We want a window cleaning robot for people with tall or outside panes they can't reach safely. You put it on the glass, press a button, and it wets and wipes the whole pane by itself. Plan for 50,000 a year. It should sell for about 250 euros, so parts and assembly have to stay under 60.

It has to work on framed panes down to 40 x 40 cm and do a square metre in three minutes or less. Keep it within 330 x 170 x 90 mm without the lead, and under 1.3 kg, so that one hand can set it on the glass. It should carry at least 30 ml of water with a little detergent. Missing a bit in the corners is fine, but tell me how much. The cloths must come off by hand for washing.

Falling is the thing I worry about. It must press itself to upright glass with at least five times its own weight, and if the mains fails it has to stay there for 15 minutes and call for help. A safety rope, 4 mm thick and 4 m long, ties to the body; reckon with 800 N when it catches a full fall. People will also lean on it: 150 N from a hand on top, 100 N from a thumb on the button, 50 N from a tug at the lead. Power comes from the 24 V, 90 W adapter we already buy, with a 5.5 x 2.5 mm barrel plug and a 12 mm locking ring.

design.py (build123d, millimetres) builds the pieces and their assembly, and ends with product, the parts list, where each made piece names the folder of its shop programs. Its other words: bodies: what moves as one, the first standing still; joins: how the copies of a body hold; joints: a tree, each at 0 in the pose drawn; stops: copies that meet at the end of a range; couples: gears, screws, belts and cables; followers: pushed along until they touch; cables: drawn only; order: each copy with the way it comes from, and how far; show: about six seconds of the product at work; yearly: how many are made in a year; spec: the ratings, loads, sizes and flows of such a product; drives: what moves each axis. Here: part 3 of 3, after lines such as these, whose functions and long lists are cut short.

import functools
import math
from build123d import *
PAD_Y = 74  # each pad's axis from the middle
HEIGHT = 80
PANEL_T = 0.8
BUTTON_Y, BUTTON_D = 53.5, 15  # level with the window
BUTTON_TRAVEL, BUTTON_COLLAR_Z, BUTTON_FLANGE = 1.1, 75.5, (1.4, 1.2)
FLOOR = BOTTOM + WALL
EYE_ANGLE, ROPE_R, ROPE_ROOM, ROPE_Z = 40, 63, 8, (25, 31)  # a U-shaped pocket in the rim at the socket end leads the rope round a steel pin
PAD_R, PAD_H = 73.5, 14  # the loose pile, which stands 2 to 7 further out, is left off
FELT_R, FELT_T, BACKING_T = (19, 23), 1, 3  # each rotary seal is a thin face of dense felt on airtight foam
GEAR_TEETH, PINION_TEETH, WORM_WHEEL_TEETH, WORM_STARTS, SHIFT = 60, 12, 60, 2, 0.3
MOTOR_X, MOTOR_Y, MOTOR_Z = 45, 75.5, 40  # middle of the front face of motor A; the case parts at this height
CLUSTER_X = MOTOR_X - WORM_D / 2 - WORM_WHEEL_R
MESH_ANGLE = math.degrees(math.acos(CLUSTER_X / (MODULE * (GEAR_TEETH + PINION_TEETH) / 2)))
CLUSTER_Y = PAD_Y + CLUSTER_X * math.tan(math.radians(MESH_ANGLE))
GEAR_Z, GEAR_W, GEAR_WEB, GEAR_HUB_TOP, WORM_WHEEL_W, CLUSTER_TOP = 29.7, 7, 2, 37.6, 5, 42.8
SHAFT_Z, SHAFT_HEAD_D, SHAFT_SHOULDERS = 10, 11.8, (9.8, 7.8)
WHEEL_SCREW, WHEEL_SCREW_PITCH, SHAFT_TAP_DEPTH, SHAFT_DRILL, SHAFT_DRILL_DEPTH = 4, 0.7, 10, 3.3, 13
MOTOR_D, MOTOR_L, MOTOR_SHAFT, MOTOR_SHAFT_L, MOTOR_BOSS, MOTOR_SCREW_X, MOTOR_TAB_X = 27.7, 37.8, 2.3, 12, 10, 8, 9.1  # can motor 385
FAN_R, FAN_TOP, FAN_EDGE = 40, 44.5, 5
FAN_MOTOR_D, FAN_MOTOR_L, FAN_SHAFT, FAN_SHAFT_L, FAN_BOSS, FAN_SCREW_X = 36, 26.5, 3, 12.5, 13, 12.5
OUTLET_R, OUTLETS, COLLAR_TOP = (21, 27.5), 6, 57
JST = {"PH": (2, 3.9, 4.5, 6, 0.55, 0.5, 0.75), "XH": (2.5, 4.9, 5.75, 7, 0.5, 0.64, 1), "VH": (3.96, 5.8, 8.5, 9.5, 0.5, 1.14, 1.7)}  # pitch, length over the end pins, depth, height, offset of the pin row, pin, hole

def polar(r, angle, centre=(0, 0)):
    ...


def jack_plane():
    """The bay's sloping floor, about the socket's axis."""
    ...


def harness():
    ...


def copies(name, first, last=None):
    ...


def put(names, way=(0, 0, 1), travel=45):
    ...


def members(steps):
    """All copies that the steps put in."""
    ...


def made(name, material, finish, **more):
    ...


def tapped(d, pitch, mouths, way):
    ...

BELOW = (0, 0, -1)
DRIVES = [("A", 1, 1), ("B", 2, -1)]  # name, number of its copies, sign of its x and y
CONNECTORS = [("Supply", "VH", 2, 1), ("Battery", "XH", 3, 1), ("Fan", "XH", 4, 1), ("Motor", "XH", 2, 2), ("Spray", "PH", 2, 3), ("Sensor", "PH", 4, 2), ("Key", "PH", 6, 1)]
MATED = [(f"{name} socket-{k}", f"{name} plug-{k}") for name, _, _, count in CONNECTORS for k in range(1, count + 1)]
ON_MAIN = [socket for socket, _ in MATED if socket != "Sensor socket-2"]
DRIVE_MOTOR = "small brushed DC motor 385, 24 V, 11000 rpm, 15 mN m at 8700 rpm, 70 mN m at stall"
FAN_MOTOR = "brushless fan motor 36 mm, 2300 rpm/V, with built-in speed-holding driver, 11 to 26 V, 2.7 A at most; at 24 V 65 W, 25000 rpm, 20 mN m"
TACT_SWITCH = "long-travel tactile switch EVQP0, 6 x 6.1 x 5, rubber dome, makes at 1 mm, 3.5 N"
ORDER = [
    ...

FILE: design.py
    put([plug for _, plug in MATED if plug != "Key plug-1"]),
    {"group": "keys", "steps": [{"put": ["Button board-1"]}, put(["Tact switch-1", "Tact switch plunger-1"]), put("Side socket-1"), put("Key plug-2", (0, 1, 0))]},
    {"group": "top", "steps": [{"put": ["Shell-1"]}, put("Button-1", BELOW, 55), put("@keys", BELOW, 55),
                               put(copies("Board screw", 7, 9), BELOW), put("Top panel-1"), put("Window-1")]},
    put("Key plug-1"),
    put("@top", travel=55),
    put(copies("Screw", 7, 12), BELOW, 55),
    put("Filler sleeve-1", (1, 0, 0), 20),
    put("Filler plug-1", (1, 0, 0), 20),
    *[step for d, k, _ in DRIVES for step in (
        {"group": f"seal {d}", "steps": [{"put": [f"Felt backing-{k}"]}, put(f"Felt seal-{k}", BELOW)]},  # laminated as sheet, and cut as one ring
        put(f"@seal {d}", BELOW))],
    *[step for d, k, _ in DRIVES for step in (
        {"group": f"wheel {d}", "steps": [{"put": [f"Wheel hub-{k}"]}, put(f"Wheel-{k}")]},
        put(f"@wheel {d}", BELOW))],
    put(copies("Wave washer", 1, 2), BELOW),
    put(copies("Wheel screw", 1, 2), BELOW),
    *[step for d, k, _ in DRIVES for step in (
        {"group": f"cloth {d}", "steps": [{"put": [f"Pad-{k}"]}, put(f"Pad elastic-{k}")]},
        {"group": f"mop {d}", "steps": [{"put": [f"Pad ring-{k}"]}, put(f"Ring seal-{k}"), put(f"@cloth {d}", BELOW)]},
        put(f"@mop {d}", BELOW))],
]
MOVING = {
    **{f"pad {d}": [f"{name}-{k}" for name in ("Output shaft", "Output gear", "Lower inner ring", "Upper inner ring", "Wheel hub", "Wheel", "Wave washer", "Wheel screw",
                                               "Pad ring", "Ring seal", "Pad", "Pad elastic")] for d, k, _ in DRIVES[::-1]},
    **{f"cluster {d}": [f"Cluster gear-{k}"] for d, k, _ in DRIVES},
    **{f"worm {d}": [f"Drive motor shaft-{k}", f"Worm-{k}", f"Tip inner ring-{k}"] for d, k, _ in DRIVES},
    "fan": ["Fan motor shaft-1", "Impeller hub-1", "Impeller-1", "Impeller shroud-1"],
    "button": ["Button-1"],
    "plunger": ["Tact switch plunger-1"],
}

product = {
    "name": "Window cleaning robot",
    "yearly": 50000,
    "pieces": {
        **made("Chassis", "ABS", "#161617 plastic"),
        **made("Shell", "ABS", "#f1f1f4 plastic"),
        **made("Socket bay", "ABS", "#161617 plastic"),
        **made("Top panel", "PC", "#1b1c1e plastic"),
        **made("Window", "PC", "#060608 plastic"),  # smoked; it passes infrared and the lamps
        **made("Button", "ABS", "#f1f1f4 plastic"),
        **made("Duct gasket", "foam", "dark grey foam"),
        **made("Duct cover", "ABS", "#1d1d1f plastic"),
        **made("Gear cover A", "ABS", "#1d1d1f plastic"),
        **made("Gear cover B", "ABS", "#1d1d1f plastic"),
        **made("Output shaft", "stainless steel 304", "stainless steel", threads=[{"male": False, "d": WHEEL_SCREW, "pitch": WHEEL_SCREW_PITCH, "from": [0, 0, SHAFT_Z], "to": [0, 0, SHAFT_Z + SHAFT_TAP_DEPTH]}]),
        **made("Output gear", "acetal (POM)", "white plastic"),
        **made("Cluster gear", "acetal (POM)", "white plastic"),
        **made("Motor plate", "galvanised steel DX51D", "zinc steel"),
        **made("Worm", "brass C360", "brass"),
        **made("Felt seal", "felt", "dark grey felt"),  # dense wool felt, 0.36 g/cm3
        **made("Felt backing", "foam", "dark grey foam"),  # soft closed-cell EPDM
        **made("Wheel hub", "zinc", "zinc steel"),
        **made("Wheel", "ABS", "#101011 plastic"),
        **made("Pad ring", "ABS", "#101011 plastic"),
        **made("Ring seal", "foam", "dark grey foam"),  # soft closed-cell EPDM
        **made("Pad", "fabric", "#a3a3a6 fabric"),
        **made("Fan housing", "ABS", "#1d1d1f plastic"),
        **made("Impeller hub", "brass C360", "brass"),
        **made("Impeller", "PA6-GF30", "#55575a plastic"),
        **made("Impeller shroud", "PA6-GF30", "#55575a plastic"),
        **made("Tank", "ABS", "#cfdde6 plastic"),
        **made("Tank lid", "ABS", "#cfdde6 plastic"),
        **made("Filler sleeve", "silicone", "white rubber"),
        **made("Filler plug", "silicone", "white rubber"),
        **made("Pump saddle", "ABS", "#1d1d1f plastic"),
        **made("Sprayer washer", "silicone", "white rubber"),
        **made("Sprayer cap", "ABS", "#cfdde6 plastic"),
        **made("Battery foam", "foam", "dark grey foam"),
        **made("Main board", "FR4", "green"),
        **made("Sensor board", "FR4", "green"),
        **made("Button board", "FR4", "green"),
        **{f"{name} {ring} ring": {"bought": f"BEARING {size}", "material": "stainless steel 420"}  # sealed; balls and seals are not drawn
           for name, size in (("Lower", 688), ("Upper", 686), ("Tip", 683)) for ring in ("inner", "outer")},
        "Gear pin": {"bought": "ISO2338 4x20", "material": "stainless steel 304"},
        "Rope pin": {"bought": "grooved pin 5 x 16, round head, steel, ISO 8746", "material": "mild steel", "finish": "zinc steel", "grams": 3.3},
        "Pad elastic": {"bought": "braided elastic 5 wide, 260 long, sewn to a ring and stretched to 400", "material": "fabric", "finish": "#a3a3a6 fabric", "grams": 0.9},
        "Drive motor": {"bought": DRIVE_MOTOR, "material": "steel", "finish": "zinc steel", "grams": 75, "threads": tapped(2.5, 0.45, [(-MOTOR_SCREW_X, 0), (MOTOR_SCREW_X, 0)], -3.2)},
        "Drive motor shaft": {"bought": DRIVE_MOTOR, "material": "steel", "finish": "steel", "grams": 0.5},
        "Fan motor": {"bought": FAN_MOTOR, "material": "steel", "finish": "zinc steel", "grams": 75, "threads": tapped(3, 0.5, [(0, -FAN_SCREW_X), (0, FAN_SCREW_X)], 4.5)},
        "Fan motor shaft": {"bought": FAN_MOTOR, "material": "steel", "finish": "steel", "grams": 15},
        "Pump": {"bought": "micro diaphragm water pump 12 mm, 5 V 1 W", "material": "PP", "finish": "light grey plastic", "grams": 12},
        "Pickup weight": {"bought": "brass tank pick-up weight 8 x 8, spigot for 2 mm tube", "material": "brass", "finish": "brass", "grams": 3.4},
        "Sprayer disc": {"bought": "ultrasonic mesh atomizer disc 16 mm, 160 kHz 1.5 W", "material": "stainless steel 304", "finish": "stainless steel", "grams": 0.8},
        "Battery": {"bought": "lithium-ion pack 4S 14500, 14.8 V 0.9 Ah, with protection board and thermistor", "material": "steel", "finish": "#1560d0 plastic", "grams": 86},
        "Power socket": {"bought": "DC barrel socket, panel 5.5 x 2.5, M8 with locking collar, 24 V 5 A", "material": "brass", "finish": "black nickel", "grams": 4,
                         "threads": [{"male": True, "d": 8, "pitch": 0.75, "from": [0, 0, 0], "to": [0, 0, -7]}]},
        "Socket nut": {"bought": "panel nut M8 x 0.75, 10 across flats", "material": "brass", "finish": "nickel", "grams": 0.6, "threads": tapped(8, 0.75, [(0, 0)], 2)},
        "Pressure sensor": {"bought": "gauge pressure sensor XGZP6859D, -10 kPa, 3.3 V", "material": "PPS-GF40", "finish": "black plastic", "grams": 0.4},
        "Tact switch": {"bought": TACT_SWITCH, "material": "pa6", "finish": "black plastic", "grams": 0.25},
        "Tact switch plunger": {"bought": TACT_SWITCH, "material": "pom", "finish": "grey plastic", "grams": 0.03},
        **{f"{name} {half}": {"bought": f"JST {family} {kind}, {poles} poles", "material": "PA6", "finish": "#f3efe2 plastic", "grams": 0.1 * poles * JST[family][0] / 2}
           for name, family, poles, _ in CONNECTORS for half, kind in (("socket", "board header"), ("plug", "crimp housing"))},
        "Side socket": {"bought": "JST PH board header, side entry, 6 poles", "material": "PA6", "finish": "#f3efe2 plastic", "grams": 0.6},
        "Screw": {"bought": "TAPPING 2.9x9.5"},
        "Case screw": {"bought": "TAPPING 2.9x19"},
        "Board screw": {"bought": "TAPPING 2.2x6.5"},
        "Motor screw": {"bought": "ISO7045 M2.5x4"},
        "Fan screw": {"bought": "ISO7045 M3x5"},
        "Wheel screw": {"bought": "ISO7045 M4x10", "material": "stainless steel 304"},
        "Wave washer": {"bought": "DIN137 M4", "material": "stainless spring steel 301"},
    },
    # The pads take turns: one stands on the pane and its motor swings the body round it while the other wipes. Here pad B always stands
    "bodies": {**MOVING, "body": [copy for copy in members(ORDER) if not any(copy in moving for moving in MOVING.values())]},

    "joins": [
        ["Top panel-1", "Shell-1", "glue"], ["Window-1", "Shell-1", "glue"], ["Duct gasket-1", "Duct cover-1", "glue"], ["Battery foam-1", "Battery-1", "glue"],
        ["Impeller-1", "Impeller hub-1", "overmould"], ["Impeller hub-1", "Fan motor shaft-1", "press"], ["Rope pin-1", "Chassis-1", "press"],
        ["Filler sleeve-1", "Tank-1", "press"], ["Filler sleeve-1", "Shell-1", "press"], ["Filler plug-1", "Filler sleeve-1", "press"], ["Filler plug-1", "Shell-1", "snap"],
        ["Impeller shroud-1", "Impeller-1", "weld"], ["Tank lid-1", "Tank-1", "weld"],  # ultrasonic; drawn as welded, without the ridge that melts
        *[join for d, k, _ in DRIVES for join in (
            [f"Lower outer ring-{k}", "Duct cover-1", "press"], [f"Upper outer ring-{k}", f"Gear cover {d}-1", "press"], [f"Lower inner ring-{k}", f"Output shaft-{k}", "press"],
            [f"Output gear-{k}", f"Output shaft-{k}", "press"], [f"Worm-{k}", f"Drive motor shaft-{k}", "press"], [f"Tip inner ring-{k}", f"Worm-{k}", "press"],
            [f"Felt seal-{k}", f"Felt backing-{k}", "glue"], [f"Felt backing-{k}", "Chassis-1", "glue"],
            [f"Wheel-{k}", f"Wheel hub-{k}", "overmould"], [f"Ring seal-{k}", f"Pad ring-{k}", "glue"], [f"Pad elastic-{k}", f"Pad-{k}", "sew"],
            [f"Pad ring-{k}", f"Wheel-{k}", "snap"])],  # the ring pulls straight off with 50 to 80 N, or peels off from one edge with 15 N
        # the glue on these screws is thread locker
        *[[f"Wheel screw-{k}", f"Output shaft-{k}", "glue"] for _, k, _ in DRIVES],
        *[[f"Motor screw-{k}", f"Drive motor-{(k + 1) // 2}", "glue"] for k in range(1, 5)], *[[screw, "Fan motor-1", "glue"] for screw in copies("Fan screw", 1, 2)],
        *[[socket, "Main board-1", "solder"] for socket in ON_MAIN],
        ["Sensor socket-2", "Sensor board-1", "solder"], ["Pressure sensor-1", "Sensor board-1", "solder"], ["Side socket-1", "Button board-1", "solder"], ["Tact switch-1", "Button board-1", "solder"],
        *[[plug, socket, "press"] for socket, plug in MATED], ["Key plug-2", "Side socket-1", "press"],  # each plug has a friction latch and pulls out by hand
    ],
    "joints": [
        {"name": "pad B", "type": "hinge", "on": "pad B", "moves": "body", "at": [0, -PAD_Y, GEAR_Z], "axis": [0, 0, -1]},
        {"name": "pad A", "type": "hinge", "on": "body", "moves": "pad A", "at": [0, PAD_Y, GEAR_Z], "axis": [0, 0, 1]},
        *[joint for d, _, s in DRIVES for joint in (
            {"name": f"cluster {d}", "type": "hinge", "on": "body", "moves": f"cluster {d}", "at": [s * CLUSTER_X, s * CLUSTER_Y, MOTOR_Z], "axis": [0, 0, 1]},
            {"name": f"worm {d}", "type": "hinge", "on": "body", "moves": f"worm {d}", "at": [s * MOTOR_X, s * MOTOR_Y, MOTOR_Z], "axis": [0, s, 0]})],
        {"name": "fan", "type": "hinge", "on": "body", "moves": "fan", "at": [0, 0, FAN_TOP], "axis": [0, 0, 1]},  # its driver turns it forward only
        *[{"name": name, "type": "slide", "on": "body", "moves": name, "at": [0, BUTTON_Y, HEIGHT], "axis": [0, 0, -1], "range": [0, BUTTON_TRAVEL]} for name in ("button", "plunger")],
    ],
    "followers": [{"joint": "plunger", "between": ["Tact switch plunger-1", "Button-1"], "toward": -1}],  # the switch's dome lifts both
    "stops": [{"joint": "button", "at": 0, "between": ["Button-1", "Shell-1"]}, {"joint": "button", "at": BUTTON_TRAVEL, "between": ["Button-1", "Button board-1"]}],
    "couples": [couple for d, k, _ in DRIVES for couple in (
        {"follows": f"cluster {d}", "drive": f"pad {d}", "ratio": -GEAR_TEETH / PINION_TEETH, "between": [f"Cluster gear-{k}", f"Output gear-{k}"]},
        {"follows": f"worm {d}", "drive": f"cluster {d}", "ratio": -WORM_WHEEL_TEETH / WORM_STARTS, "between": [f"Worm-{k}", f"Cluster gear-{k}"]})],
    # Pads: at a friction of 0.1 the worm passes 0.70 and the train 0.65, so 15 mN m x 150 x 0.65 = 1.45 N m at 58 rpm; the bridge's 1.1 A gives 21 mN m, 2 N m.
    # A damp pad and its seal drag 1.05 N m: 0.6 A and 62 rpm, 3 W of heat in the mesh at 2.8 m/s, 3 W in the motor.
    # Fan: 25000 rpm gives 5.6 kPa with the pads shut. On the pane it holds 23000 rpm, 3.2 kPa and 4.4 l/s (1 a pad, 2.4 at neck and seals) for 32 W:
    # 69 N on two pads of 107 cm2, against 11 N of weight.
    # That speed needs 11 V, so the suction is the same on the battery down to 3 V a cell: 88% of 13.3 Wh at 34 W lasts over 20 minutes.
    "drives": [*[{"joint": f"pad {d}", "by": [f"Drive motor-{k}", f"Drive motor shaft-{k}"], "rated": 1.45, "peak": 2, "speed": 350} for d, k, _ in DRIVES],
               {"joint": "fan", "by": ["Fan motor-1", "Fan motor shaft-1"], "rated": 0.02, "peak": 0.025, "speed": 150000}],
    # Rails:
    #   VIN    24 V 3.75 A from the adapter: power socket, 20 AWG pair, J1, 5 A fuse F1
    #   VBAT   14.8 V 2.7 A from the pack: three leads (plus, thermistor, minus), J2, 4 A fuse F2, switch Q1; U4 charges it at 0.3 A, only while fan and pads rest
    #   VM     the higher of the two through D1 and D2; +5V 1 A from step-down U2; +3V3 0.1 A from U3
    # Loads on VIN, 2.75 A at work and 3.75 A with both pads stalled; on the battery only fan, controller and buzzer run:
    #   fan motor 1.35 A, its own driver: VM, ground, speed and tacho on J3, four white leads; it takes up to 2.7 A only with the vacuum lost, which stops the pads
    #   drive motors 0.6 A, limited to 1.1 A: bridges U5 and U6 with shunts, J4 and J5, red and black pairs
    #   the rest 0.2 A: pump, Q5, J8; sprayer discs, in turn, Q3 and Q4 with chokes from VM, J6 and J7; buzzer, Q6
    #   button, lamps and infrared receiver: J9, six leads; gyro and pressure sensor: J10, four leads
    # The button stops wheels and spray. It never cuts the fan at a short press, which would drop the robot.
    "cables": harness(),
    "order": ORDER,
    "show": [
        {"move": {"button": BUTTON_TRAVEL}, "seconds": 0.3},
        {"move": {"button": 0, "fan": 720}, "seconds": 0.5},
        {"move": {"fan": 2160, "pad A": 360, "pad B": 35}, "seconds": 1.3},
        {"move": {"fan": 5040, "pad A": -360, "pad B": -35}, "seconds": 2.6},
        {"move": {"fan": 6480, "pad A": 0, "pad B": 0}, "seconds": 1.3},
    ],
    "spec": {
        "size": [2 * PAD_R, 2 * (PAD_Y + PAD_R), HEIGHT], "grams": 1000, "volts": 24, "watts": 90,
        "loads": [
            {"on": "Chassis-1", "newtons": 69, "way": [0, 0, -1], "at": [0, 0, FLOOR]},  # the suction
            {"joint": "pad A", "newton_metres": 2},  # a drive's peak
            {"on": "Rope pin-1", "newtons": 800, "way": [*polar(1, EYE_ANGLE - 90), 0], "at": [*polar(ROPE_R, EYE_ANGLE - 90, (0, -PAD_Y)), sum(ROPE_Z) / 2]},  # a fall of 4 m into the rope
            {"on": "Shell-1", "newtons": 150, "way": [0, 0, -1], "at": [0, 0, HEIGHT - PANEL_T]},  # a hand presses it on the pane
            {"joint": "button", "newtons": 100},  # a thumb
            {"on": "Power socket-1", "newtons": 50, "way": [0, -1, 0], "at": [round(v, 1) for v in jack_plane().from_local_coords((0, 0, 5))]}],  # a tug at the lead
        "flows": [{"of": "air", "bar": 0.056, "in": [*polar(FELT_R[1] + 10, MESH_ANGLE + 15, (0, s * PAD_Y)), PAD_H - 3], "out": [0, sum(OUTLET_R) / 2, COLLAR_TOP - 2]} for _, _, s in DRIVES]},
}
